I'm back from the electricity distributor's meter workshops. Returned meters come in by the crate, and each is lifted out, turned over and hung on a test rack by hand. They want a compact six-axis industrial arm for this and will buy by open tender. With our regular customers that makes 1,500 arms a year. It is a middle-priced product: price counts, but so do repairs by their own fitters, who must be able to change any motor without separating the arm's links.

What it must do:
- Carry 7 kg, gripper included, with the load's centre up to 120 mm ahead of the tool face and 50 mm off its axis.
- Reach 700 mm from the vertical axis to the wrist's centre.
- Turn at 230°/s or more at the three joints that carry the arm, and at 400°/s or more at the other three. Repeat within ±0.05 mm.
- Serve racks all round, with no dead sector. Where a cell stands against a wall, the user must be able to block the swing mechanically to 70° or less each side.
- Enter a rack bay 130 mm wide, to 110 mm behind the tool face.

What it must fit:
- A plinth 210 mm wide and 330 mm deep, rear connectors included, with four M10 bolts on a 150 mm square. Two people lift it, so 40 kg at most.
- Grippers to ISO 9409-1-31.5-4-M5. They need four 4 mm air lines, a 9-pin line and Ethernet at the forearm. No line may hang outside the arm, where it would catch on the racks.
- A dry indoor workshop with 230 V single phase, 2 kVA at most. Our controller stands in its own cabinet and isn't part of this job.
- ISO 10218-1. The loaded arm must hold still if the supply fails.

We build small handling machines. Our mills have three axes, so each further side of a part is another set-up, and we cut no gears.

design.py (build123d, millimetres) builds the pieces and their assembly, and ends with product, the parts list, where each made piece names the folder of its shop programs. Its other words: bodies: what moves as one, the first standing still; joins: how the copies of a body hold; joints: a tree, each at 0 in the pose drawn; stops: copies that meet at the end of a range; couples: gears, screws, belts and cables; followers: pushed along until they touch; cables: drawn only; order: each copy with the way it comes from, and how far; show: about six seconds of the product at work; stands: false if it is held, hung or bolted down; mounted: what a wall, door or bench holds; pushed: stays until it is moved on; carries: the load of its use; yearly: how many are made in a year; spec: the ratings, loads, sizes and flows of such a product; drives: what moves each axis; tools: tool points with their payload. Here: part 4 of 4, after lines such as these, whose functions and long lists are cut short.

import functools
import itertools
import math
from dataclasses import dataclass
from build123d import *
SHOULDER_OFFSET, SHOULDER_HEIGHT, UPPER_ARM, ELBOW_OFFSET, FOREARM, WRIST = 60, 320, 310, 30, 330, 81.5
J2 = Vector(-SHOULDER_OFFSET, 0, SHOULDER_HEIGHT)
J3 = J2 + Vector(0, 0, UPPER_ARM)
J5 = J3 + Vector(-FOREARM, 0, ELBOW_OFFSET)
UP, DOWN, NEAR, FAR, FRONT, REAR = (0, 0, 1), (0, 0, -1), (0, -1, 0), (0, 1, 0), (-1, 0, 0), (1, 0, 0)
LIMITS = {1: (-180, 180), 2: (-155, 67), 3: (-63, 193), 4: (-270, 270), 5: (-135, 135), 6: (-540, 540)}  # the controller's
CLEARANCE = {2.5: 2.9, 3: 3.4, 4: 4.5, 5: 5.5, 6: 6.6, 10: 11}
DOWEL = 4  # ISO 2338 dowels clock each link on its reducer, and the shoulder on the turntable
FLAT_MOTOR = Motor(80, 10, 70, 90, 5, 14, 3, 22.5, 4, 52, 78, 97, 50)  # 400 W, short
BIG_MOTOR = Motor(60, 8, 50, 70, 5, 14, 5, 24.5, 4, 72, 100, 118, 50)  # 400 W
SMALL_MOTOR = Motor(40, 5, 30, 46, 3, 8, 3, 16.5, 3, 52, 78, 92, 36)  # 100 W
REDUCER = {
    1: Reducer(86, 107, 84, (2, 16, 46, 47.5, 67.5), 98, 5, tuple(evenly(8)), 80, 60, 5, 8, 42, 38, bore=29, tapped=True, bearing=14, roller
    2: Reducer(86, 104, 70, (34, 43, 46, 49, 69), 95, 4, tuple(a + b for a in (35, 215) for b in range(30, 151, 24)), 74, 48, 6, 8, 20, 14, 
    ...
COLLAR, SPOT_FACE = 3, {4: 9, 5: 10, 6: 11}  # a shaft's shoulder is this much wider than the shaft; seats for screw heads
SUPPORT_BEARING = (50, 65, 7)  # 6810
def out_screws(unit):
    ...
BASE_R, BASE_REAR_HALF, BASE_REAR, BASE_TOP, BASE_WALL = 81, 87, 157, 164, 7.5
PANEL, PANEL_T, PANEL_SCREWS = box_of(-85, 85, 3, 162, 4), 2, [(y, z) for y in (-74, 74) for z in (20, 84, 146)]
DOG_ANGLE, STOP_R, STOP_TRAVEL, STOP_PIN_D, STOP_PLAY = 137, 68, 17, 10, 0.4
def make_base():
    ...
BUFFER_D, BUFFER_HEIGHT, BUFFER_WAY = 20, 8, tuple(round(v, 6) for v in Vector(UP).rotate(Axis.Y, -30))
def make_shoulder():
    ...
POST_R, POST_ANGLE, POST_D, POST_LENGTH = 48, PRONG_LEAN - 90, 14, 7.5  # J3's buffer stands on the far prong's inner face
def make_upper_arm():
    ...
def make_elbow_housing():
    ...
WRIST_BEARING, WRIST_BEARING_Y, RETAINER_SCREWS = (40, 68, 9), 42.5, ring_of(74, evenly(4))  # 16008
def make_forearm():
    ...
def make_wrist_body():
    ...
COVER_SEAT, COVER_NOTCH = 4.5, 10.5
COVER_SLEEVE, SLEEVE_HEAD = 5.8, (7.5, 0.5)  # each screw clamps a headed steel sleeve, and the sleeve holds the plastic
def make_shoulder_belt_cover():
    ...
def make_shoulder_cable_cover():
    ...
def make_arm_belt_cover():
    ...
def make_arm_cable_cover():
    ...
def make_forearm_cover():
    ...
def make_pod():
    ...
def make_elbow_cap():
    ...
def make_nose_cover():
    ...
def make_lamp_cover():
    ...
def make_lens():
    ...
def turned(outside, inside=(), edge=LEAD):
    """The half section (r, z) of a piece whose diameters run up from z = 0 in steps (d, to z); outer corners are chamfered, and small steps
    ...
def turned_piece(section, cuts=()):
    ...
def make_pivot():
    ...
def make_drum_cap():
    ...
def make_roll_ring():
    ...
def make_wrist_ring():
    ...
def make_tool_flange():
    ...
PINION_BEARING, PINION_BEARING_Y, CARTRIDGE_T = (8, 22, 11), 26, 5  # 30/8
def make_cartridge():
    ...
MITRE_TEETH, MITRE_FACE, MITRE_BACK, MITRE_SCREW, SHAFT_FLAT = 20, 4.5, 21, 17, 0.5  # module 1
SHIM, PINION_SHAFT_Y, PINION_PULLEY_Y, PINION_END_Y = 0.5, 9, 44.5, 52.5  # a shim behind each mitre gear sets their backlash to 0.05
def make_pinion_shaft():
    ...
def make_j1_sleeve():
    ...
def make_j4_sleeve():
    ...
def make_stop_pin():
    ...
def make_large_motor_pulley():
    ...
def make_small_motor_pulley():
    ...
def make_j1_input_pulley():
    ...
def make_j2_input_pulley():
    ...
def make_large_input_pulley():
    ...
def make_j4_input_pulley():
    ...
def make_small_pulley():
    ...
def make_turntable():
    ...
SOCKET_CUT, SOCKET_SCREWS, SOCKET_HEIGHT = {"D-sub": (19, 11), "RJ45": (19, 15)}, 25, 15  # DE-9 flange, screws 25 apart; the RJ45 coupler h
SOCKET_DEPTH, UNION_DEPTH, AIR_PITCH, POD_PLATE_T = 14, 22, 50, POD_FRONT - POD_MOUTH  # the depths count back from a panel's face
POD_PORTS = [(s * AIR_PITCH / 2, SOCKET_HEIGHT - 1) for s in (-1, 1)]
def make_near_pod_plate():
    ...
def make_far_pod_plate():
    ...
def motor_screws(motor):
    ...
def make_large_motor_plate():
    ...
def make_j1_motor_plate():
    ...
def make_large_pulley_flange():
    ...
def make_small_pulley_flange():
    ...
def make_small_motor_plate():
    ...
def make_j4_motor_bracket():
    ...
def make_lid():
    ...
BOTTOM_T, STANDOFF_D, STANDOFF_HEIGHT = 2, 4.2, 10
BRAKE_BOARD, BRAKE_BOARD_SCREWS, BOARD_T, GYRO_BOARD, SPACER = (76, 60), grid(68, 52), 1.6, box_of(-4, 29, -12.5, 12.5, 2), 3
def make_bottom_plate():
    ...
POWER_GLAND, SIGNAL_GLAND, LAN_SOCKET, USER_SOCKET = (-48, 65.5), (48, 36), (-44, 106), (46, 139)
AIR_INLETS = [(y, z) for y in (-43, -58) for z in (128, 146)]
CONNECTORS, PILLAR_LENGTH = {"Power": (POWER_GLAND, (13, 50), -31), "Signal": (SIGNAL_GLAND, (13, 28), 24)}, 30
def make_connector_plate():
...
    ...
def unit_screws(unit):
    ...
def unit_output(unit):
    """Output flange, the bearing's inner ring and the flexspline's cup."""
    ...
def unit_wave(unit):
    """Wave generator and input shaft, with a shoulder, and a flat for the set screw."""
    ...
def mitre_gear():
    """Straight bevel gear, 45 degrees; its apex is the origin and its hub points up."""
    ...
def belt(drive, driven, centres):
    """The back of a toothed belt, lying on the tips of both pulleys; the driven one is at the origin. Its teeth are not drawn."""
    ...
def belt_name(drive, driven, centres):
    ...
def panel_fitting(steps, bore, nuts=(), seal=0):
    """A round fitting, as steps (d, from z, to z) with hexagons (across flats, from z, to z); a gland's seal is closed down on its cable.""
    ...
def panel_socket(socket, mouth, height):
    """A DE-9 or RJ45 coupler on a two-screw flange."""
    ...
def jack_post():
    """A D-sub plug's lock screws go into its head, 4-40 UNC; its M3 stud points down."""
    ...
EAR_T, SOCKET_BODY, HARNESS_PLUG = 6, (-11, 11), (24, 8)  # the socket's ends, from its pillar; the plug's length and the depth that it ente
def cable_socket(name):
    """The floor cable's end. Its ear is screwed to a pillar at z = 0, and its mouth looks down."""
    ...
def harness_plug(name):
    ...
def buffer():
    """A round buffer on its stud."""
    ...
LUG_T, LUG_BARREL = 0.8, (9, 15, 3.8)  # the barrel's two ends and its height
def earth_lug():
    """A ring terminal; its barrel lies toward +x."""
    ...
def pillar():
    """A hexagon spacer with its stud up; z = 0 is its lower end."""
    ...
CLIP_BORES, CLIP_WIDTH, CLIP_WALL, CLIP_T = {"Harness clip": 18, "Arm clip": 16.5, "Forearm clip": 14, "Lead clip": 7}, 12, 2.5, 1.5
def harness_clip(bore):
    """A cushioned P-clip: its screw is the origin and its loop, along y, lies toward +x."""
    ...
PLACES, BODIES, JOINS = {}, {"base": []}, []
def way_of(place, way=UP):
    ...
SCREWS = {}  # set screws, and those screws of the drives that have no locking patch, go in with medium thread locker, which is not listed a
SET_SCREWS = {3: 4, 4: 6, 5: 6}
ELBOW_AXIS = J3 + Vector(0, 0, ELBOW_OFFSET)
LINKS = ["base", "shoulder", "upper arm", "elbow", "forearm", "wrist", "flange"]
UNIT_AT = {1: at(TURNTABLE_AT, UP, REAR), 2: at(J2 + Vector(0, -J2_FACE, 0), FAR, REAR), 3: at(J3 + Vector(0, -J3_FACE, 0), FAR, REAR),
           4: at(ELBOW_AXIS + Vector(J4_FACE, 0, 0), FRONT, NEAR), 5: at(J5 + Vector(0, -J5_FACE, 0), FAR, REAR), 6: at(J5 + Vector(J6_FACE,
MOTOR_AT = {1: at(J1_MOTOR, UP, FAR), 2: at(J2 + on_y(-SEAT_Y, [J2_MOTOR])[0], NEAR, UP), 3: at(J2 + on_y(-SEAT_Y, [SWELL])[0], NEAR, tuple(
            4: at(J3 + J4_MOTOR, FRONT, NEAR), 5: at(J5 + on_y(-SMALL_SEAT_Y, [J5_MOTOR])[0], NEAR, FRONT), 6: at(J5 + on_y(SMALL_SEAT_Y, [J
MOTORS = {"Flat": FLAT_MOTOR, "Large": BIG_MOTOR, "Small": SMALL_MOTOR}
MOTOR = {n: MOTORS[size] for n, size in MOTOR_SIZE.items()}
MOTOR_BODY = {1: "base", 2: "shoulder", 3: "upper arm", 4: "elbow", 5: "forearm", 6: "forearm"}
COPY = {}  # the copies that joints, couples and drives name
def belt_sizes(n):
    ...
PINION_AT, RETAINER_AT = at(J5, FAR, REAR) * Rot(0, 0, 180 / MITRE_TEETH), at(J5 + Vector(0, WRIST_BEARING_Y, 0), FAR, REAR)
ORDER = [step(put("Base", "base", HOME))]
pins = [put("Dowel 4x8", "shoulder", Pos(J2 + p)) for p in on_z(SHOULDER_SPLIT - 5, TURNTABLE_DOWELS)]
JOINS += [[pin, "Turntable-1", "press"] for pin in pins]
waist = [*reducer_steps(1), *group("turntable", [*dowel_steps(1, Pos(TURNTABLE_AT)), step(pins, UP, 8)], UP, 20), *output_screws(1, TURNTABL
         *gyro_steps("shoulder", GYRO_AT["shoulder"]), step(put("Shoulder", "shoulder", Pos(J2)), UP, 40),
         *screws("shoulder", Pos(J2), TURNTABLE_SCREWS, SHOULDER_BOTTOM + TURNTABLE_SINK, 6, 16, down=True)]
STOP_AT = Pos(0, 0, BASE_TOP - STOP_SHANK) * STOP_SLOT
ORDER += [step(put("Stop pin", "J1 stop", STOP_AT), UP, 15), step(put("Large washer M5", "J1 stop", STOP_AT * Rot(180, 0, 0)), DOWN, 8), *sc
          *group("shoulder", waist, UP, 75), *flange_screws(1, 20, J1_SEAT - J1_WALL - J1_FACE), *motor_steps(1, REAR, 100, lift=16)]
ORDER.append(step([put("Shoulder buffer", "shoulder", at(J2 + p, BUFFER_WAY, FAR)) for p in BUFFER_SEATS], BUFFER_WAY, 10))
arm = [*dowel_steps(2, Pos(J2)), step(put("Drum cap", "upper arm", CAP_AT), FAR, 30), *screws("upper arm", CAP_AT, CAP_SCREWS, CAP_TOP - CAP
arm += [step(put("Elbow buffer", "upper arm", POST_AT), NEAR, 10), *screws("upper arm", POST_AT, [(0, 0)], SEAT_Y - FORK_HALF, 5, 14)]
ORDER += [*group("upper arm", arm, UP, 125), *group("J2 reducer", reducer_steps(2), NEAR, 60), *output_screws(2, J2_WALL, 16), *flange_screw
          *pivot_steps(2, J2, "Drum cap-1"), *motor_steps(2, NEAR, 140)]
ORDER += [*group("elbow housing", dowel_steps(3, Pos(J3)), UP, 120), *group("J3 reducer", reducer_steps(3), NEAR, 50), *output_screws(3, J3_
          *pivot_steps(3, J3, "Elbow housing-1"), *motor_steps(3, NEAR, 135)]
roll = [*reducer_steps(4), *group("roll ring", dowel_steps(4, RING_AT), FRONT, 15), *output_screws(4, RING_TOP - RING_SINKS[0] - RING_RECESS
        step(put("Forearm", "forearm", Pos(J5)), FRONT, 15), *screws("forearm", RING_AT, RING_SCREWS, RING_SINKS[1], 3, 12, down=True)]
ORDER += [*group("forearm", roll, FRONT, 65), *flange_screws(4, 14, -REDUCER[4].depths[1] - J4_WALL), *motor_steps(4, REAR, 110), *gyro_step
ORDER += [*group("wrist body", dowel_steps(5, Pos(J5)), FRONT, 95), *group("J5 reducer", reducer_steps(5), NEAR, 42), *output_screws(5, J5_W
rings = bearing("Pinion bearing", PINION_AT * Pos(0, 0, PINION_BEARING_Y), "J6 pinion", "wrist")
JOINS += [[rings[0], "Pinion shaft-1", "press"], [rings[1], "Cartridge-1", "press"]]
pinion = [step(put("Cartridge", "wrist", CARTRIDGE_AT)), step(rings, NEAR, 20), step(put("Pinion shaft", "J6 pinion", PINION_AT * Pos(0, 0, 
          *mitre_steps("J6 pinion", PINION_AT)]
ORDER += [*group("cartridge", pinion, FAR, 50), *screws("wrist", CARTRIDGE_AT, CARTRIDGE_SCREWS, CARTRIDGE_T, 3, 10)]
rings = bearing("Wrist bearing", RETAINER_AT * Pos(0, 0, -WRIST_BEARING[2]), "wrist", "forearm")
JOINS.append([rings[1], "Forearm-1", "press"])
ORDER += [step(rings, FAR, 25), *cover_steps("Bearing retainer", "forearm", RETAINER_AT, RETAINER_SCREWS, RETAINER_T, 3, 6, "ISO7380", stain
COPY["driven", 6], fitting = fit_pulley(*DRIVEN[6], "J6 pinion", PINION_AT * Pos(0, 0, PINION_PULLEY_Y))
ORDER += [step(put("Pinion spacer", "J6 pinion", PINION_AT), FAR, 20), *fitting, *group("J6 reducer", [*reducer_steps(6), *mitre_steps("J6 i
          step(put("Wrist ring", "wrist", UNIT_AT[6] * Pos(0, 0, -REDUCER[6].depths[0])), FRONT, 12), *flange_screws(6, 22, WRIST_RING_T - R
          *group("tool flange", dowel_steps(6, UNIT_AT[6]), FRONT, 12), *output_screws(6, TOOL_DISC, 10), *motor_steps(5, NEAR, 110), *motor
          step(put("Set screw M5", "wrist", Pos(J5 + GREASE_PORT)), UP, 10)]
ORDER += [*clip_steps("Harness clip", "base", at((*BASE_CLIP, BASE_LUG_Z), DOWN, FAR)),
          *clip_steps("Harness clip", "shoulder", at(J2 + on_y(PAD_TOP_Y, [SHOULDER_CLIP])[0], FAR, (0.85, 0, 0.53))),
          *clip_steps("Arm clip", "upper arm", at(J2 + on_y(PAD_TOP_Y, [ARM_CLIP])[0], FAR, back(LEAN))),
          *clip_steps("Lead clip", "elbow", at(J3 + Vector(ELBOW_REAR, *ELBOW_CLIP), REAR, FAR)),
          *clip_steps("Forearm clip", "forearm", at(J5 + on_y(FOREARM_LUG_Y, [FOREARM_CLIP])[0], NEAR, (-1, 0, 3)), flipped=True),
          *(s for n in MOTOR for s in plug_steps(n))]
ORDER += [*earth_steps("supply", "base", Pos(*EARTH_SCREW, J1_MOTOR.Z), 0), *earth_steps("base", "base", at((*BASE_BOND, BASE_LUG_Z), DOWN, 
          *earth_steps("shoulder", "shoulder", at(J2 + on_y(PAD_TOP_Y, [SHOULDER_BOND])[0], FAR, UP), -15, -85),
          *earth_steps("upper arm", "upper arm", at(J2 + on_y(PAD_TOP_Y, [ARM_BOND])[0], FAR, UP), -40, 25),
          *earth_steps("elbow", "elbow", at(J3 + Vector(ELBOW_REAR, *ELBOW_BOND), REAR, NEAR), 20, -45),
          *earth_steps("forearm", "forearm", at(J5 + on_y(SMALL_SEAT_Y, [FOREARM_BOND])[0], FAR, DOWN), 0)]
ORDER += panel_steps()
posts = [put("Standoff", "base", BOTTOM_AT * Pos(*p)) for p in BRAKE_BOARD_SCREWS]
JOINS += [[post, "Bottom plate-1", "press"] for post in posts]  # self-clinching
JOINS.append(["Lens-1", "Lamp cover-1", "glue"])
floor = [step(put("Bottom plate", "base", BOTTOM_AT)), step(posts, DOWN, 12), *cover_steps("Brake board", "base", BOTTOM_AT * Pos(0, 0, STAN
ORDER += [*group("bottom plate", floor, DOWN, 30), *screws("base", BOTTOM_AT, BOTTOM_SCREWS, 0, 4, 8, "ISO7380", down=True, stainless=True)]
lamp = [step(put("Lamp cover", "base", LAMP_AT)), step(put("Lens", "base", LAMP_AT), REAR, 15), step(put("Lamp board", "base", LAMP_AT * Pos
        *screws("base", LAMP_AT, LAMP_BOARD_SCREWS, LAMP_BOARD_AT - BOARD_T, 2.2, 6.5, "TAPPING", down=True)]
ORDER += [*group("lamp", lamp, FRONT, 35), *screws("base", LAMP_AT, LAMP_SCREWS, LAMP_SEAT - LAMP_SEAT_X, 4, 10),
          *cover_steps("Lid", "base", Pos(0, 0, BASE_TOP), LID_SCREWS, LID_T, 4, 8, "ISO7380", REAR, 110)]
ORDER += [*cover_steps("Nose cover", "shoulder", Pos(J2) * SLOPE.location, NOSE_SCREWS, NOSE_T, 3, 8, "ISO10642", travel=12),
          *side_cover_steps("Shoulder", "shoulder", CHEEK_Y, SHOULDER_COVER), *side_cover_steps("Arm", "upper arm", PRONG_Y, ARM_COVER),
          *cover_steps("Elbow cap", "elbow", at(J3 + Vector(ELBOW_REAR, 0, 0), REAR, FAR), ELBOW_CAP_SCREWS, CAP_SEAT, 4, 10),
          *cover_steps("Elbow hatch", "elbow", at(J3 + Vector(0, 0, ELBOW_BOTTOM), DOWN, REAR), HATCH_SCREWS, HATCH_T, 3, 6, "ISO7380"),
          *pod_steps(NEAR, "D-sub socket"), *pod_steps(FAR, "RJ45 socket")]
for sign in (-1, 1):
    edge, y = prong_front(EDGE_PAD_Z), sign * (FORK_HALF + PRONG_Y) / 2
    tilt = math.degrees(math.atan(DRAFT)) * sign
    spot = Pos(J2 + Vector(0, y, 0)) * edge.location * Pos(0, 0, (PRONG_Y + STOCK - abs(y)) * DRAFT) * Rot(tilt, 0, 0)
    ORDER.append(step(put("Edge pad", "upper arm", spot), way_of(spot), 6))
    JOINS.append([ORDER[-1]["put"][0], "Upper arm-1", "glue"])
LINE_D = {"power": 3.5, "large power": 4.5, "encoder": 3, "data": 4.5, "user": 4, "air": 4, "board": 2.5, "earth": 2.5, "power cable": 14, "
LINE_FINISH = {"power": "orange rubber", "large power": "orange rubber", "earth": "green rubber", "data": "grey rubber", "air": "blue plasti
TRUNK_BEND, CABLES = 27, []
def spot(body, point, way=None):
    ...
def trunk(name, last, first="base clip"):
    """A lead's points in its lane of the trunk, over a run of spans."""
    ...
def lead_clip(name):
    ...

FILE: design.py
# Each lead's own points: before the trunk, after it, and after the elbow's lead clip
OWN = {
    "J1 power": [[(58, -34, 32), (59, -16, 23)]], "J1 encoder": [[(62, 25, 21)]], "J2 power": [[(40, -45, 86)], [(-26, 88, 328), (1, 100, 271)]],
    "J2 encoder": [[(31, 29, 39)], [(-19, 92, 293), (0, 94, 290)]], "J3 power": [[(40, -37, 47)], [(-22, 76, 589), (8, 84, 535), (5, 83, 524)]],
    "J3 encoder": [[(59, 38, 41)], [(-3, 83, 559), (6, 88, 528)]], "J4 power": [[(48, -35, 58)], [(-29, -9, 690)], []],
    "J4 encoder": [[(56, 38, 44)], [(-5, -18, 683)], []], "J5 power": [[(31, -32, 54)], [(-219, 15, 633)]],
    "J5 encoder": [[(40, 29, 64)], [(-217, 17, 636), (-218, 26, 640)]], "J6 power": [[(44, -40, 74)], [(-231, -46, 631)]],
    "J6 encoder": [[(44, 32, 55)], [(-224, -44, 635)]], "shoulder gyro": [[(76, 49, 29)], [(-23, 91, 283), (-8, 85, 286), (-6, 64, 256), (-20, 49, 243)]],
    "elbow gyro": [[(71, 43, 31)], [(-61, 39, 622), (-6, -20, 685)], [(16, -7, 638)]], "supply": [[(68, -43, 48)]], "brakes": [[(25, -46, 64)]],
    "lamp": [[(-28, -3, 54)]], "user": [[(97, 62, 125)], [(-217, -12, 637), (-222, -41, 639)]],
    "data": [[(97, -56, 115), (20, -17, 39)], [(-219, 12, 624), (-222, 42, 629)]], "air 1": [[(47, -38, 98)], [(-228, -55, 650)]],
    "air 2": [[(55, -32, 106)], [(-221, -43, 629), (-225, -56, 636)]], "air 3": [[(31, -24, 97)], [(-237, 72, 637)]], "air 4": [[(42, -35, 123)], [(-226, 46, 635)]],
    "supply earth": [[(125, -61, 107)]], "shoulder earth": [[(50, 17, 38)], [(-47, 78, 296)]], "upper arm earth": [[(-41, 77, 278)], [(-55, 76, 571)]],
    "elbow earth": [[(-48, 74, 568)], [(-74, 0, 672)], [(8, -8, 641)]], "forearm earth": [[(-35, 18, 686)], [(-213, 1, 622)]],
}


def lay(name, kind, start, shared, end, clipped=()):
    """A lead from end to end; between its own points it heads smoothly from the one before to the one after."""
    (before, *after), body = OWN.get(name, [[]]), end[0]
    points = [start, *(spot(start[0], p) for p in before), *shared]
    for own, fixed in zip([*after, [], []], [clipped, ()]):
        points += [*(spot(body, p) for p in own), *fixed]
    points.append(end)
    chords = [b[1] - a[1] for a, b in zip(points, points[1:])]
    ways = [way or (chords[k - 1] / chords[k - 1].length ** 2 + chords[k] / chords[k].length ** 2).normalized() for k, (_, _, way) in enumerate(points)]
    CABLES.append({"d": LINE_D[kind], "finish": LINE_FINISH.get(kind, "black rubber"),
                   "through": [[body, [round(v, 2) for v in p], [round(v, 3) for v in way]] for (body, p, _), way in zip(points, ways)]})


def plug_end(n, k):
    """Where the lead enters a motor's power plug (0) or encoder plug (1): from the rear on J2 and J3, and from the side on the others."""
    (_, height, length, depth), rear = (POWER_PLUG, ENCODER_PLUG)[k], MOTOR[n] == BIG_MOTOR
    plug, out = MOTOR_AT[n] * plug_places(MOTOR[n])[k], Vector(way_of(MOTOR_AT[n], DOWN if rear else FAR))
    point = (plug * Pos(0, 0, length)).position if rear != k else (plug * Pos(0, 0, (length + depth) / 2)).position + out * height / 2
    return spot(MOTOR_BODY[n], point, -out)


def from_harness_plug(name, k):
    """Lead k of eight leaves the back of a harness plug, in two columns."""
    (y, z), (_, height), _ = CONNECTORS[name]
    return spot("base", (BASE_REAR - PILLAR_LENGTH + SOCKET_BODY[0] + HARNESS_PLUG[1] - HARNESS_PLUG[0], y + 2 * (-1) ** k, z + (k - 3.5) * (height - 7) / 7), FRONT)


def board_end(body, place, socket, top=True, leaving=False):
    """The back of the plug in a board's socket."""
    return spot(body, (place * Pos(*socket, BOARD_T + SOCKET_TALL if top else -SOCKET_TALL)).position, way_of(place, UP if top == leaving else DOWN))


def lug_end(name, k, leaving=False):
    lug = COPY["earth", name][k]
    return spot("base" if name == "supply" else name, (lug * Pos(LUG_BARREL[1], 0, LUG_BARREL[2])).position, way_of(lug, REAR if leaving else FRONT))


def pod_end(way, terminal, depth):
    return spot("forearm", (COPY["pod", way] * Pos(*terminal, POD_PLATE_T - depth)).position, FRONT)


# Floor cables: they are drawn as far as their glands' mouths, and run on to the controller
for name, mouth in (("Power", 42), ("Signal", 31)):
    lay(f"{name} cable", f"{name.lower()} cable", spot("base", (BASE_REAR + PANEL_T + mouth, *CONNECTORS[name][0]), FRONT), [],
        spot("base", (BASE_REAR - PILLAR_LENGTH + SOCKET_BODY[1], *CONNECTORS[name][0]), FRONT))

# Motors and gyro boards; the boards' plugs are not drawn
for n, body in MOTOR_BODY.items():
    for k, (name, plug, kind) in enumerate(((f"J{n} power", "Power", "large power" if n < 4 else "power"), (f"J{n} encoder", "Signal", "encoder"))):
        lay(name, kind, from_harness_plug(plug, n + 1 if n > 1 else 0), trunk(name, f"to {body}") if n > 1 else [], plug_end(n, k), lead_clip(name) if n == 4 else ())
for body, board, k in (("shoulder", 0, 1), ("elbow", 1, 2)):
    name = f"{body} gyro"
    lay(name, "board", from_harness_plug("Signal", k), trunk(name, f"to {body}"), board_end(body, PLACES["Gyro board"][board], GYRO_SOCKET), lead_clip(name) if board else ())

# Brake board and lamp
BRAKE_AT = PLACES["Brake board"][0]
for name, k in (("supply", 1), ("brakes", 2)):
    lay(name, "user", from_harness_plug("Power", k), [], board_end("base", BRAKE_AT, BRAKE_SOCKETS[name]))
lay("lamp", "board", board_end("base", BRAKE_AT, BRAKE_SOCKETS["lamp"], leaving=True), [], board_end("base", PLACES["Lamp board"][0], LAMP_SOCKET, top=False))

# User lines
for name, inlet, depth, way in (("user", USER_SOCKET, SOCKET_DEPTH, NEAR), ("data", LAN_SOCKET, 9, FAR)):
    lay(name, name, spot("base", (BASE_REAR + PANEL_T - depth, *inlet), FRONT), trunk(name, "to forearm"), pod_end(way, (0, SOCKET_HEIGHT), SOCKET_DEPTH))
for k, (inlet, (way, port)) in enumerate(zip(AIR_INLETS, itertools.product((NEAR, FAR), POD_PORTS)), 1):
    lay(f"air {k}", "air", spot("base", (BASE_REAR + PANEL_T - 8, *inlet), FRONT), trunk(f"air {k}", "to forearm"), pod_end(way, port, UNION_DEPTH))

# Earth: from the power cable's jacket to the base, and from casting to casting
lay("supply earth", "earth", spot("base", (BASE_REAR - 2, POWER_GLAND[0] - 3, POWER_GLAND[1] + 3), FRONT), [], lug_end("supply", 0))
for body, link in zip(LINKS, LINKS[1:5]):
    lay(f"{link} earth", "earth", lug_end(body, -1, leaving=True), trunk("earth", f"to {link}", "base clip" if body == "base" else f"to {link}"), lug_end(link, 0),
        lead_clip("earth") if link == "elbow" else ())


def copies(name, piece):
    return [place * piece for place in PLACES[name]]


if __name__ == "__main__":
    assembly = Compound(children=[
        *copies("Base", make_base()),  # Base
        *copies("Shoulder", make_shoulder()),  # Shoulder
        *copies("Upper arm", make_upper_arm()),  # Upper arm
        *copies("Elbow housing", make_elbow_housing()),  # Elbow housing
        *copies("Forearm", make_forearm()),  # Forearm
        *copies("Wrist body", make_wrist_body()),  # Wrist body
        *copies("Turntable", make_turntable()),  # Turntable
        *copies("Drum cap", make_drum_cap()),  # Drum cap
        *copies("Pivot", make_pivot()),  # Pivot
        *copies("Roll ring", make_roll_ring()),  # Roll ring
        *copies("Cartridge", make_cartridge()),  # Cartridge
        *copies("Pinion shaft", make_pinion_shaft()),  # Pinion shaft
        *copies("Wrist ring", make_wrist_ring()),  # Wrist ring
        *copies("Tool flange", make_tool_flange()),  # Tool flange
        *copies("J1 sleeve", make_j1_sleeve()),  # J1 sleeve
        *copies("J4 sleeve", make_j4_sleeve()),  # J4 sleeve
        *copies("Stop pin", make_stop_pin()),  # Stop pin
        *copies("Large motor pulley", make_large_motor_pulley()),  # Large motor pulley
        *copies("Small motor pulley", make_small_motor_pulley()),  # Small motor pulley
        *copies("Large input pulley", make_large_input_pulley()),  # Large input pulley
        *copies("J1 input pulley", make_j1_input_pulley()),  # J1 input pulley
        *copies("J2 input pulley", make_j2_input_pulley()),  # J2 input pulley
        *copies("Small pulley", make_small_pulley()),  # Small pulley
        *copies("J4 input pulley", make_j4_input_pulley()),  # J4 input pulley
        *copies("Large pulley flange", make_large_pulley_flange()),  # Large pulley flange
        *copies("Small pulley flange", make_small_pulley_flange()),  # Small pulley flange
        *copies("J1 motor plate", make_j1_motor_plate()),  # J1 motor plate
        *copies("Large motor plate", make_large_motor_plate()),  # Large motor plate
        *copies("Small motor plate", make_small_motor_plate()),  # Small motor plate
        *copies("J4 motor bracket", make_j4_motor_bracket()),  # J4 motor bracket
        *copies("Bearing retainer", make_bearing_retainer()),  # Bearing retainer
        *copies("Lid", make_lid()),  # Lid
        *copies("Bottom plate", make_bottom_plate()),  # Bottom plate
        *copies("Connector plate", make_connector_plate()),  # Connector plate
        *copies("Elbow hatch", make_elbow_hatch()),  # Elbow hatch
        *copies("Edge pad", make_edge_pad()),  # Edge pad
        *copies("Near pod plate", make_near_pod_plate()),  # Near pod plate
        *copies("Far pod plate", make_far_pod_plate()),  # Far pod plate
        *copies("Shoulder belt cover", make_shoulder_belt_cover()),  # Shoulder belt cover
        *copies("Shoulder cable cover", make_shoulder_cable_cover()),  # Shoulder cable cover
        *copies("Arm belt cover", make_arm_belt_cover()),  # Arm belt cover
        *copies("Arm cable cover", make_arm_cable_cover()),  # Arm cable cover

        *copies("Forearm cover", make_forearm_cover()),  # Forearm cover
        *copies("Pod", make_pod()),  # Pod
        *copies("Elbow cap", make_elbow_cap()),  # Elbow cap
        *copies("Nose cover", make_nose_cover()),  # Nose cover
        *copies("Lamp cover", make_lamp_cover()),  # Lamp cover
        *copies("Lens", make_lens()),  # Lens
        *copies("Brake board", make_brake_board()),  # Brake board
        *copies("Gyro board", make_gyro_board()),  # Gyro board
        *copies("Lamp board", make_lamp_board()),  # Lamp board
        *copies("Flat motor stator", motor_stator(FLAT_MOTOR)),  # Flat motor stator
        *copies("Flat motor rotor", motor_rotor(FLAT_MOTOR)),  # Flat motor rotor
        *copies("Flat motor brake", motor_brake(FLAT_MOTOR)),  # Flat motor brake
        *copies("Flat motor encoder", motor_encoder(FLAT_MOTOR)),  # Flat motor encoder
        *copies("Large motor stator", motor_stator(BIG_MOTOR)),  # Large motor stator
        *copies("Large motor rotor", motor_rotor(BIG_MOTOR)),  # Large motor rotor
        *copies("Large motor brake", motor_brake(BIG_MOTOR)),  # Large motor brake
        *copies("Large motor encoder", motor_encoder(BIG_MOTOR)),  # Large motor encoder
        *copies("Small motor stator", motor_stator(SMALL_MOTOR)),  # Small motor stator
        *copies("Small motor rotor", motor_rotor(SMALL_MOTOR)),  # Small motor rotor
        *copies("Small motor brake", motor_brake(SMALL_MOTOR)),  # Small motor brake
        *copies("Small motor encoder", motor_encoder(SMALL_MOTOR)),  # Small motor encoder
        *copies("J1 case", unit_case(REDUCER[1])),  # J1 case
        *copies("J1 flexspline", unit_output(REDUCER[1])),  # J1 flexspline
        *copies("J1 wave generator", unit_wave(REDUCER[1])),  # J1 wave generator
        *copies("J1 output bearing", rollers(REDUCER[1])),  # J1 output bearing
        *copies("J1 lip seal", lip_seal(REDUCER[1])),  # J1 lip seal
        *copies("J1 belt", belt(*belt_sizes(1))),  # J1 belt
        *copies("J2 case", unit_case(REDUCER[2])),  # J2 case
        *copies("J2 flexspline", unit_output(REDUCER[2])),  # J2 flexspline
        *copies("J2 wave generator", unit_wave(REDUCER[2])),  # J2 wave generator
        *copies("J2 output bearing", rollers(REDUCER[2])),  # J2 output bearing
        *copies("J2 lip seal", lip_seal(REDUCER[2])),  # J2 lip seal
        *copies("J2 belt", belt(*belt_sizes(2))),  # J2 belt
        *copies("J3 case", unit_case(REDUCER[3])),  # J3 case
        *copies("J3 flexspline", unit_output(REDUCER[3])),  # J3 flexspline
        *copies("J3 wave generator", unit_wave(REDUCER[3])),  # J3 wave generator
        *copies("J3 output bearing", rollers(REDUCER[3])),  # J3 output bearing
        *copies("J3 lip seal", lip_seal(REDUCER[3])),  # J3 lip seal
        *copies("J3 belt", belt(*belt_sizes(3))),  # J3 belt
        *copies("J4 case", unit_case(REDUCER[4])),  # J4 case
        *copies("J4 flexspline", unit_output(REDUCER[4])),  # J4 flexspline
        *copies("J4 wave generator", unit_wave(REDUCER[4])),  # J4 wave generator
        *copies("J4 output bearing", rollers(REDUCER[4])),  # J4 output bearing
        *copies("J4 lip seal", lip_seal(REDUCER[4])),  # J4 lip seal
        *copies("J4 belt", belt(*belt_sizes(4))),  # J4 belt
        *copies("J5 case", unit_case(REDUCER[5])),  # J5 case
        *copies("J5 flexspline", unit_output(REDUCER[5])),  # J5 flexspline
        *copies("J5 wave generator", unit_wave(REDUCER[5])),  # J5 wave generator
        *copies("J5 output bearing", rollers(REDUCER[5])),  # J5 output bearing
        *copies("J5 lip seal", lip_seal(REDUCER[5])),  # J5 lip seal
        *copies("J5 belt", belt(*belt_sizes(5))),  # J5 belt
        *copies("J6 case", unit_case(REDUCER[6])),  # J6 case
        *copies("J6 flexspline", unit_output(REDUCER[6])),  # J6 flexspline
        *copies("J6 wave generator", unit_wave(REDUCER[6])),  # J6 wave generator
        *copies("J6 output bearing", rollers(REDUCER[6])),  # J6 output bearing
        *copies("J6 lip seal", lip_seal(REDUCER[6])),  # J6 lip seal
        *copies("J6 belt", belt(*belt_sizes(6))),  # J6 belt
        *copies("Support bearing inner ring", bearing_ring(SUPPORT_BEARING, False)),  # Support bearing inner ring
        *copies("Support bearing outer ring", bearing_ring(SUPPORT_BEARING, True)),  # Support bearing outer ring
        *copies("Wrist bearing inner ring", bearing_ring(WRIST_BEARING, False)),  # Wrist bearing inner ring
        *copies("Wrist bearing outer ring", bearing_ring(WRIST_BEARING, True)),  # Wrist bearing outer ring
        *copies("Pinion bearing inner ring", bearing_ring(PINION_BEARING, False)),  # Pinion bearing inner ring
        *copies("Pinion bearing outer ring", bearing_ring(PINION_BEARING, True)),  # Pinion bearing outer ring
        *copies("Mitre gear", mitre_gear()),  # Mitre gear
        *copies("Shim", ring(8, 14, 0, SHIM)),  # Shim
        *copies("Pinion spacer", ring(8.1, 8 + COLLAR, PINION_BEARING_Y + PINION_BEARING[2], PINION_PULLEY_Y)),  # Pinion spacer
        *copies("Shoulder buffer", buffer()),  # Shoulder buffer
        *copies("Elbow buffer", ring(5, POST_D, -POST_LENGTH, 0)),  # Elbow buffer
        *copies("Power plug", keyed(*POWER_PLUG[:3], 0.015)),  # Power plug
        *copies("Encoder plug", keyed(*ENCODER_PLUG[:3], 0.015)),  # Encoder plug
        *copies("Power cable socket", cable_socket("Power")),  # Power cable socket
        *copies("Signal cable socket", cable_socket("Signal")),  # Signal cable socket
        *copies("Harness power plug", harness_plug("Power")),  # Harness power plug
        *copies("Harness signal plug", harness_plug("Signal")),  # Harness signal plug
        *copies("Harness clip", harness_clip(CLIP_BORES["Harness clip"])),  # Harness clip
        *copies("Arm clip", harness_clip(CLIP_BORES["Arm clip"])),  # Arm clip
        *copies("Forearm clip", harness_clip(CLIP_BORES["Forearm clip"])),  # Forearm clip
        *copies("Lead clip", harness_clip(CLIP_BORES["Lead clip"])),  # Lead clip
        *copies("Pillar", pillar()),  # Pillar
        *copies("Power gland", panel_fitting([(25, -10, 0), (27, 0, 16), (31, 16, 42)], 17, [(30, 0, 6), (31, 17, 35)], LINE_D["power cable"])),  # Power gland
        *copies("Signal gland", panel_fitting([(20, -10, 0), (22, 0, 12), (26, 12, 31)], 13, [(25, 0, 5), (26, 13, 25)], LINE_D["signal cable"])),  # Signal gland
        *copies("Ethernet socket M12", panel_fitting([(12, -9, 0), (12, 0, 8), (15, 8, 22), (12.5, 22, 25), (15, 25, 43)], 6, [(15, 0, 3)])),  # Ethernet socket M12
        *copies("Air inlet", panel_fitting([(8, -8, 0), (10, 0, 13), (9, 13, 15.5)], 4, [(11, 0, 4)])),  # Air inlet
        *copies("Air outlet", panel_fitting([(6.5, -UNION_DEPTH, -15), (8, -15, 0), (10, 0, 3), (7, 3, 4.5)], 4)),  # Air outlet
        *copies("Lock nut M25", panel_fitting([(25.5, 0, 6)], 25, [(32, 0, 6)])),  # Lock nut M25
        *copies("Lock nut M20", panel_fitting([(20.5, 0, 6)], 20, [(26, 0, 6)])),  # Lock nut M20
        *copies("Lock nut M12", panel_fitting([(12.5, 0, 3)], 12, [(15, 0, 3)])),  # Lock nut M12
        *copies("Lock nut M8", panel_fitting([(8.5, 0, 3)], 8, [(11, 0, 3)])),  # Lock nut M8
        *copies("D-sub socket", panel_socket("D-sub", (17, 8.4), 6)),  # D-sub socket
        *copies("RJ45 socket", panel_socket("RJ45", (16, 14), 3)),  # RJ45 socket
        *copies("Jack post", jack_post()),  # Jack post
        *copies("Earth lug", earth_lug()),  # Earth lug
        *copies("Lock washer M4", ring(4.3, 8, 0, 0.5)),  # Lock washer M4
        *copies("Spacer", ring(3.2, 6, 0, SPACER)),  # Spacer
        *copies("Standoff", ring(3, STANDOFF_D, 0, STANDOFF_HEIGHT)),  # Standoff
        *copies("Washer M4", ring(4.3, 9, 0, 0.8)),  # Washer M4
        *copies("Large washer M5", ring(5.3, 15, 0, 1.2)),  # Large washer M5
        *copies("Nut M3", panel_fitting([(5.2, 0, 4)], 3, [(5.5, 0, 2.4)])),  # Nut M3
        *copies("Cover sleeve", cover_sleeve()),  # Cover sleeve
        *copies("Dowel 4x8", turned_piece(turned([(DOWEL, 8)], edge=0.4))),  # Dowel 4x8
        *copies("Set screw M3", set_screw(3, SET_SCREWS[3])),  # Set screw M3
        *copies("Set screw M4", set_screw(4, SET_SCREWS[4])),  # Set screw M4
        *copies("Set screw M5", set_screw(5, SET_SCREWS[5])),  # Set screw M5
        *copies("Button screw M3x6", screw(*SCREWS["Button screw M3x6"])),  # Button screw M3x6
        *copies("Button screw M3x6 A2", screw(*SCREWS["Button screw M3x6 A2"])),  # Button screw M3x6 A2
        *copies("Button screw M4x8", screw(*SCREWS["Button screw M4x8"])),  # Button screw M4x8
        *copies("Button screw M4x8 A2", screw(*SCREWS["Button screw M4x8 A2"])),  # Button screw M4x8 A2
        *copies("Cap screw M3x10", screw(*SCREWS["Cap screw M3x10"])),  # Cap screw M3x10
        *copies("Cap screw M3x10 A2", screw(*SCREWS["Cap screw M3x10 A2"])),  # Cap screw M3x10 A2
        *copies("Cap screw M3x12", screw(*SCREWS["Cap screw M3x12"])),  # Cap screw M3x12
        *copies("Cap screw M3x22 A2", screw(*SCREWS["Cap screw M3x22 A2"])),  # Cap screw M3x22 A2
        *copies("Cap screw M3x6", screw(*SCREWS["Cap screw M3x6"])),  # Cap screw M3x6
        *copies("Cap screw M3x8 A2", screw(*SCREWS["Cap screw M3x8 A2"])),  # Cap screw M3x8 A2
        *copies("Cap screw M4x10", screw(*SCREWS["Cap screw M4x10"])),  # Cap screw M4x10
        *copies("Cap screw M4x10 A2", screw(*SCREWS["Cap screw M4x10 A2"])),  # Cap screw M4x10 A2
        *copies("Cap screw M4x12", screw(*SCREWS["Cap screw M4x12"])),  # Cap screw M4x12
        *copies("Cap screw M4x12 A2", screw(*SCREWS["Cap screw M4x12 A2"])),  # Cap screw M4x12 A2
        *copies("Cap screw M4x14", screw(*SCREWS["Cap screw M4x14"])),  # Cap screw M4x14
        *copies("Cap screw M4x16", screw(*SCREWS["Cap screw M4x16"])),  # Cap screw M4x16
        *copies("Cap screw M4x8", screw(*SCREWS["Cap screw M4x8"])),  # Cap screw M4x8
        *copies("Cap screw M5x10", screw(*SCREWS["Cap screw M5x10"])),  # Cap screw M5x10
        *copies("Cap screw M5x14", screw(*SCREWS["Cap screw M5x14"])),  # Cap screw M5x14
        *copies("Cap screw M5x20", screw(*SCREWS["Cap screw M5x20"])),  # Cap screw M5x20
        *copies("Cap screw M5x8", screw(*SCREWS["Cap screw M5x8"])),  # Cap screw M5x8
        *copies("Cap screw M6x16", screw(*SCREWS["Cap screw M6x16"])),  # Cap screw M6x16
        *copies("Countersunk screw M3x8 A2", screw(*SCREWS["Countersunk screw M3x8 A2"])),  # Countersunk screw M3x8 A2
        *copies("Tapping screw 2.2x6.5", screw(*SCREWS["Tapping screw 2.2x6.5"])),  # Tapping screw 2.2x6.5
        *copies("Tapping screw 2.9x9.5", screw(*SCREWS["Tapping screw 2.9x9.5"])),  # Tapping screw 2.9x9.5
    ])

# ================================================================ the product
WHITE, BLUE = "#f1f1f2 paint", "#0c27a8 paint"
MADE = {
    ("aluminium A356", WHITE): ["Base", "Shoulder", "Upper arm", "Elbow housing"],  # all six castings are heat-treated to T6, which no step shows
    ("aluminium A356", BLUE): ["Forearm", "Wrist body"],
    ("aluminium 6061-T6", WHITE): ["Turntable", "Drum cap"],
    ("aluminium 6061-T6", "aluminium"): ["Large motor pulley", "Small motor pulley", "Large input pulley", "J1 input pulley", "J2 input pulley", "Small pulley", "J4 input pulley",
                                         "Wrist ring", "Near pod plate", "Far pod plate"],
    ("steel C45", "blackened steel"): ["Pivot", "Cartridge", "Pinion shaft", "Stop pin"],
    ("steel C45", "#857b72 steel"): ["Roll ring", "Tool flange"],
    ("acetal (POM)", "white plastic"): ["J1 sleeve", "J4 sleeve"],
    ("steel DC01", "zinc steel"): ["J1 motor plate", "Large motor plate", "Small motor plate", "Large pulley flange", "Small pulley flange",
                                   "Bearing retainer", "Bottom plate", "Lid", "Connector plate", "Elbow hatch"],
    ("mild steel S235", "zinc steel"): ["J4 motor bracket"],
    ("rubber NBR", "dark grey rubber"): ["Edge pad"],
    ("ABS", "#f1f1f2 plastic"): ["Shoulder belt cover", "Shoulder cable cover", "Arm belt cover", "Arm cable cover", "Forearm cover", "Pod", "Elbow cap", "Nose cover", "Lamp cover"],
    ("PC", "#ff9a00 plastic"): ["Lens"],
    ("FR4", "green plastic"): ["Brake board", "Gyro board", "Lamp board"],
}
PIECES = {name: {"folder": name.lower().replace(" ", "_"), "material": material, "finish": finish} for (material, finish), names in MADE.items() for name in names}
PIECES |= {name: {"bought": f"{kind} {'' if kind == 'TAPPING' else 'M'}{d}x{length}"} | ({"finish": "stainless steel"} if name.endswith("A2") else {}) for name, (kind, d, length) in SCREWS.items()}
# A screw that clamps less than its diameter stretches too little to stay tight by itself. These are bought with a nylon patch on the thread,
# which bears being undone for service and, unlike a liquid locker, doesn't crack ABS
for name in ("Button screw M3x6", "Button screw M3x6 A2", "Button screw M4x8", "Button screw M4x8 A2", "Cap screw M3x6", "Cap screw M4x8", "Cap screw M4x10",
             "Cap screw M5x8", "Cap screw M5x10", "Cap screw M6x16"):
    PIECES[name]["bought"] += " with nylon patch DIN 267-28"
PIECES |= {f"Set screw M{d}": {"bought": f"ISO4026 M{d}x{length}"} for d, length in SET_SCREWS.items()}
PIECES |= {"Washer M4": {"bought": "ISO7089 M4"}, "Nut M3": {"bought": "ISO10511 M3"}, "Dowel 4x8": {"bought": "ISO2338 4x8"}, "Standoff": {"bought": f"STANDOFF M3x{STANDOFF_HEIGHT}"}}


def bought(name, what, material, finish, grams, threads=()):
    PIECES[name] = {"bought": what, "material": material, "finish": finish, "grams": grams} | ({"threads": list(threads)} if threads else {})


for size, watts, torque, grams in (("Flat", 400, 1.27, (950, 400, 600, 45)), ("Large", 400, 1.27, (900, 330, 425, 45)), ("Small", 100, 0.32, (290, 90, 185, 15))):
    motor = MOTORS[size]
    what = (f"AC servo motor 200 V {watts} W {torque} N m 6000 rpm, {motor.square} square, tapped flange, short shaft, "
            f"with 24 V brake of {1.25 * torque:.1f} N m and batteryless absolute encoder")
    bought(f"{size} motor stator", what, "steel", "black paint", grams[0], [thread(False, motor.screw, (x, y, 0), (x, y, -9)) for x, y in motor_screws(motor)])
    bought(f"{size} motor rotor", what, "steel", "steel", grams[1], [thread(False, motor.end_screw, (0, 0, motor.shaft_length), (0, 0, motor.shaft_length - 2 * motor.end_screw))])
    bought(f"{size} motor brake", what, "steel", "dark grey paint", grams[2])
    bought(f"{size} motor encoder", what, "PBT-GF30", "red plastic", grams[3])

# Gear set, ratio, limit of the average torque, and the grams of case, flexspline, wave generator and rollers
GEARING = {1: ("cup size 25", 80, 113, (870, 420, 320, 60)), 2: ("cup size 25", 100, 140, (920, 440, 215, 22)), 3: ("cup size 20", 80, 61, (620, 310, 150, 19)),
           4: ("cup size 17", 50, 34, (340, 205, 130, 16)), 5: ("ultra-flat size 20", 80, 33, (310, 185, 95, 16)), 6: ("ultra-flat size 17", 50, 18, (325, 215, 105, 8))}
for n, (gear, ratio, average, grams) in GEARING.items():
    unit = REDUCER[n]
    what = f"strain wave reducer unit, {gear}, {ratio}:1, average torque to {average} N m, {'hollow' if unit.bore else 'shaft'} input, crossed-roller output, greased, case made to order"
    holes = [thread(False, unit.screw, (x, y, -unit.depths[1]), (x, y, -unit.depths[0])) for x, y in unit_screws(unit) if unit.tapped]
    bought(f"J{n} case", what, "steel", "blackened steel" if n == 6 else "steel", grams[0], holes)
    bought(f"J{n} flexspline", what, "steel", "blackened steel", grams[1], [thread(False, unit.out_screw, (x, y, 0), (x, y, 1.3 - unit_room(unit)[1])) for x, y in out_screws(unit)])
    bought(f"J{n} wave generator", what, "steel", "steel", grams[2])
    bought(f"J{n} output bearing", what, "steel", "chrome", grams[3])
    bought(f"J{n} lip seal", what, "rubber NBR", "black rubber", 0.7)
    bought(f"J{n} belt", belt_name(*belt_sizes(n)), "rubber CR", "black rubber", 9 if n < 4 else 3)
for name, what, grams in (("Support bearing", "ball bearing 6810-2RS 50x65x7", 52), ("Wrist bearing", "ball bearing 16008-2RS 40x68x9", 125), ("Pinion bearing", "double-row ball bearing 30/8-2RS 8x22x11", 20)):
    bought(f"{name} inner ring", what, "steel", "steel", round(0.45 * grams))
    bought(f"{name} outer ring", what, "steel", "steel", round(0.55 * grams))
bought("Mitre gear", "mitre bevel gear, module 1, 20 teeth, bore 8, hardened", "steel", "blackened steel", 16, [thread(False, 3, (8, 0, MITRE_SCREW), (4, 0, MITRE_SCREW))])
bought("Shim", "shim ring DIN 988 8x14, picked from 0.3 to 0.7", "steel", "steel", 0.4)
bought("Pinion spacer", "steel spacer sleeve 8x11x7.5", "steel", "steel", 2.6)
bought("Shoulder buffer", f"urethane buffer {BUFFER_D}x{BUFFER_HEIGHT}, 90 Shore A, on an M4 stud", "rubber", "dark grey rubber", 6, [thread(True, 4, (0, 0, 0), (0, 0, -6))])
bought("Elbow buffer", f"urethane buffer {POST_D}x{POST_LENGTH}, 90 Shore A, on a steel core tapped M5", "rubber", "dark grey rubber", 3.5, [thread(False, 5, (0, 0, 0), (0, 0, -POST_LENGTH))])
bought("Large washer M5", "large washer ISO 7093 M5", "steel", "zinc steel", 1.4)
bought("Power plug", "keyed servo plug with a two-way hood, 6 poles, 250 V 10 A", "PA6", "black plastic", 2)
bought("Encoder plug", "keyed encoder plug with a two-way hood, 5 poles and shield", "PA6", "grey plastic", 1)
for name, what, grams in (("Power", "34 poles, 250 V 10 A", 14), ("Signal", "36 poles, shielded", 9)):
    offset = CONNECTORS[name][2]
    bought(f"{name} cable socket", f"keyed multipole socket with a tapped ear, {what}", "PA6", "black plastic", grams, [thread(False, 4, (0, offset, 0), (0, offset, -EAR_T))])
    bought(f"Harness {name.lower()} plug", f"keyed multipole plug, {what}", "PA6", "grey plastic", grams)
for name, bore in CLIP_BORES.items():
    bought(name, f"rubber-cushioned steel P-clip DIN 3016, {bore} x {CLIP_WIDTH}", "steel", "black rubber", round(1 + bore / 3))
bought("Pillar", f"hexagon spacer M4x{PILLAR_LENGTH}, male and female", "steel", "zinc steel", 9,
       [thread(True, 4, (0, 0, PILLAR_LENGTH), (0, 0, PILLAR_LENGTH + 6)), thread(False, 4, (0, 0, 0), (0, 0, 10))])
bought("Jack post", "D-sub jack post, 4-40 UNC female, M3x8 stud", "brass", "nickel", 1.2, [thread(True, 3, (0, 0, 0), (0, 0, -8))])
bought("Earth lug", "crimp ring terminal M4 for the earth wire", "brass", "tin", 0.8)
bought("Lock washer M4", "toothed lock washer DIN 6797 M4", "steel", "zinc steel", 0.1)
bought("Cover sleeve", f"headed sleeve (compression limiter) for M4, knurled, {CLEARANCE[4]}x{COVER_SLEEVE}x{COVER_SEAT}", "steel", "zinc steel", 0.5)
bought("Spacer", "nylon spacer 3.2x6x3", "PA6", "white plastic", 0.1)
bought("D-sub socket", "D-sub DE-9 panel coupler", "steel", "black plastic", 12)
bought("RJ45 socket", "RJ45 Cat5e panel coupler", "steel", "steel", 12)
bought("Air outlet", "push-in bulkhead union M8x1 for 4 mm tube, low head", "brass", "black plastic", 6, [thread(True, 8, (0, 0, 0), (0, 0, -15), 1)])
for name, what, material, finish, grams, d, pitch, length, nut in (
        ("Power gland", "cable gland M25x1.5", "PA6", "black plastic", 24, 25, 1.5, 10, 6), ("Signal gland", "cable gland M20x1.5", "PA6", "black plastic", 14, 20, 1.5, 10, 6),
        ("Ethernet socket M12", "M12 X-coded Ethernet panel socket with plug", "brass", "nickel", 40, 12, 1, 9, 3), ("Air inlet", "push-in bulkhead union M8x1 for 4 mm tube", "brass", "black plastic", 7, 8, 1, 8, 3)):
    bought(name, what, material, finish, grams, [thread(True, d, (0, 0, 0), (0, 0, -length), pitch)])
    bought(f"Lock nut M{d}", f"lock nut M{d}x{pitch}", material, finish, 2.5 if d > 10 and material == "PA6" else d / 6, [thread(False, d, (0, 0, 0), (0, 0, nut), pitch)])

# J1, J2 and J3 have stops just beyond the controller's limits; J4 to J6 turn too far for one, or are light, and have the limits only.
AXES = {1: ((0, 0, 0), UP), 2: (J2, FAR), 3: (J3, FAR), 4: (ELBOW_AXIS, FRONT), 5: (J5, FAR), 6: (J5, FRONT)}
# N m rated and peak, and degrees a second. Rated is what the motor holds through belt and gear, within the gear's limit; peak is the gear's
RATINGS = {1: (95, 178, 350), 2: (128, 204, 265), 3: (60, 96, 390), 4: (17, 44, 500), 5: (18, 50, 450), 6: (10, 23, 720)}


def hinge(name, on, moves, place):
    return {"name": name, "type": "hinge", "on": on, "moves": moves, "at": list(place.position), "axis": [round(v, 6) for v in way_of(place)]}


JOINTS, COUPLES = [], []
for n, (origin, axis) in AXES.items():
    JOINTS += [{"name": f"J{n}", "type": "hinge", "on": LINKS[n - 1], "moves": LINKS[n], "at": list(origin), "axis": list(axis), "range": list(LIMITS[n])},
               hinge(f"J{n} input", LINKS[n - 1], f"J{n} input", UNIT_AT[n]), hinge(f"J{n} rotor", MOTOR_BODY[n], f"J{n} rotor", MOTOR_AT[n])]
    COUPLES.append({"follows": f"J{n} input", "drive": f"J{n}", "ratio": -GEARING[n][1], "between": [f"J{n} wave generator-1", f"J{n} flexspline-1"], "unit": True})
    if n == 6:
        JOINTS.append(hinge("J6 pinion", "wrist", "J6 pinion", PINION_AT))
        COUPLES.append({"follows": "J6 pinion", "drive": "J6 input", "ratio": -1, "between": ["Mitre gear-1", "Mitre gear-2"]})  # J5 also rolls this pair, and the controller turns the J6 motor to cancel it
    COUPLES.append({"follows": f"J{n} rotor", "drive": "J6 pinion" if n == 6 else f"J{n} input", "between": [COPY["drive", n], COPY["driven", n]], "belt": f"J{n} belt-1"})
JOINTS.append({"name": "J1 stop", "type": "slide", "on": "base", "moves": "J1 stop", "at": list(STOP_AT.position), "axis": [round(v, 6) for v in way_of(STOP_AT, REAR)], "range": [-STOP_TRAVEL, STOP_TRAVEL]})

product = {
    "name": "Compact six-axis industrial arm, 7 kg, 700 mm",
    "yearly": 1500,
    "pieces": PIECES,
    "bodies": BODIES,
    "joins": JOINS,
    "joints": JOINTS,
    "couples": COUPLES,
    "followers": [{"joint": "J1 stop", "between": ["Stop pin-1", "Turntable-1"], "pushed": True}],
    "stops": [{"joint": "J1 stop", "at": s * STOP_TRAVEL, "between": ["Stop pin-1", "Base-1"]} for s in (-1, 1)],
    "drives": [{"joint": f"J{n}", "by": COPY["motor", n][:2], "rated": rated, "peak": peak, "speed": speed, "brake": True} | ({"with": "J5"} if n == 6 else {})
               for n, (rated, peak, speed) in RATINGS.items()],
    "tools": [{"on": "Tool flange-1", "at": list(J5 + Vector(-WRIST, 0, 0)), "payload_kg": 7}],
    "carries": [{"on": ["Tool flange-1"], "newtons": 69}],
    "cables": CABLES,
    "order": ORDER,
    "show": [{"move": {"J1": -60, "J2": -48, "J3": 4, "J5": -46}, "seconds": 1.3},
             {"move": {"J2": -10, "J3": 10, "J5": -70, "J6": 180}, "seconds": 0.8},
             {"move": {"J1": 75, "J2": 18, "J3": 32, "J4": 140, "J5": 70, "J6": -180}, "seconds": 1.5},
             {"move": {"J1": 125, "J2": -52, "J3": 12, "J4": 0, "J5": -50, "J6": 90}, "seconds": 1.3},
             {"move": {"J1": 0, "J2": 0, "J3": 0, "J5": 0, "J6": 0}, "seconds": 1.3}],
    "stands": False,
    "mounted": ["Base-1"],
    "spec": {"grams": 33000, "volts": 230, "watts": 2000, "mates": [["Tool flange-1", "PCD 31.5"], ["Base-1", "holes 150"]]},
}
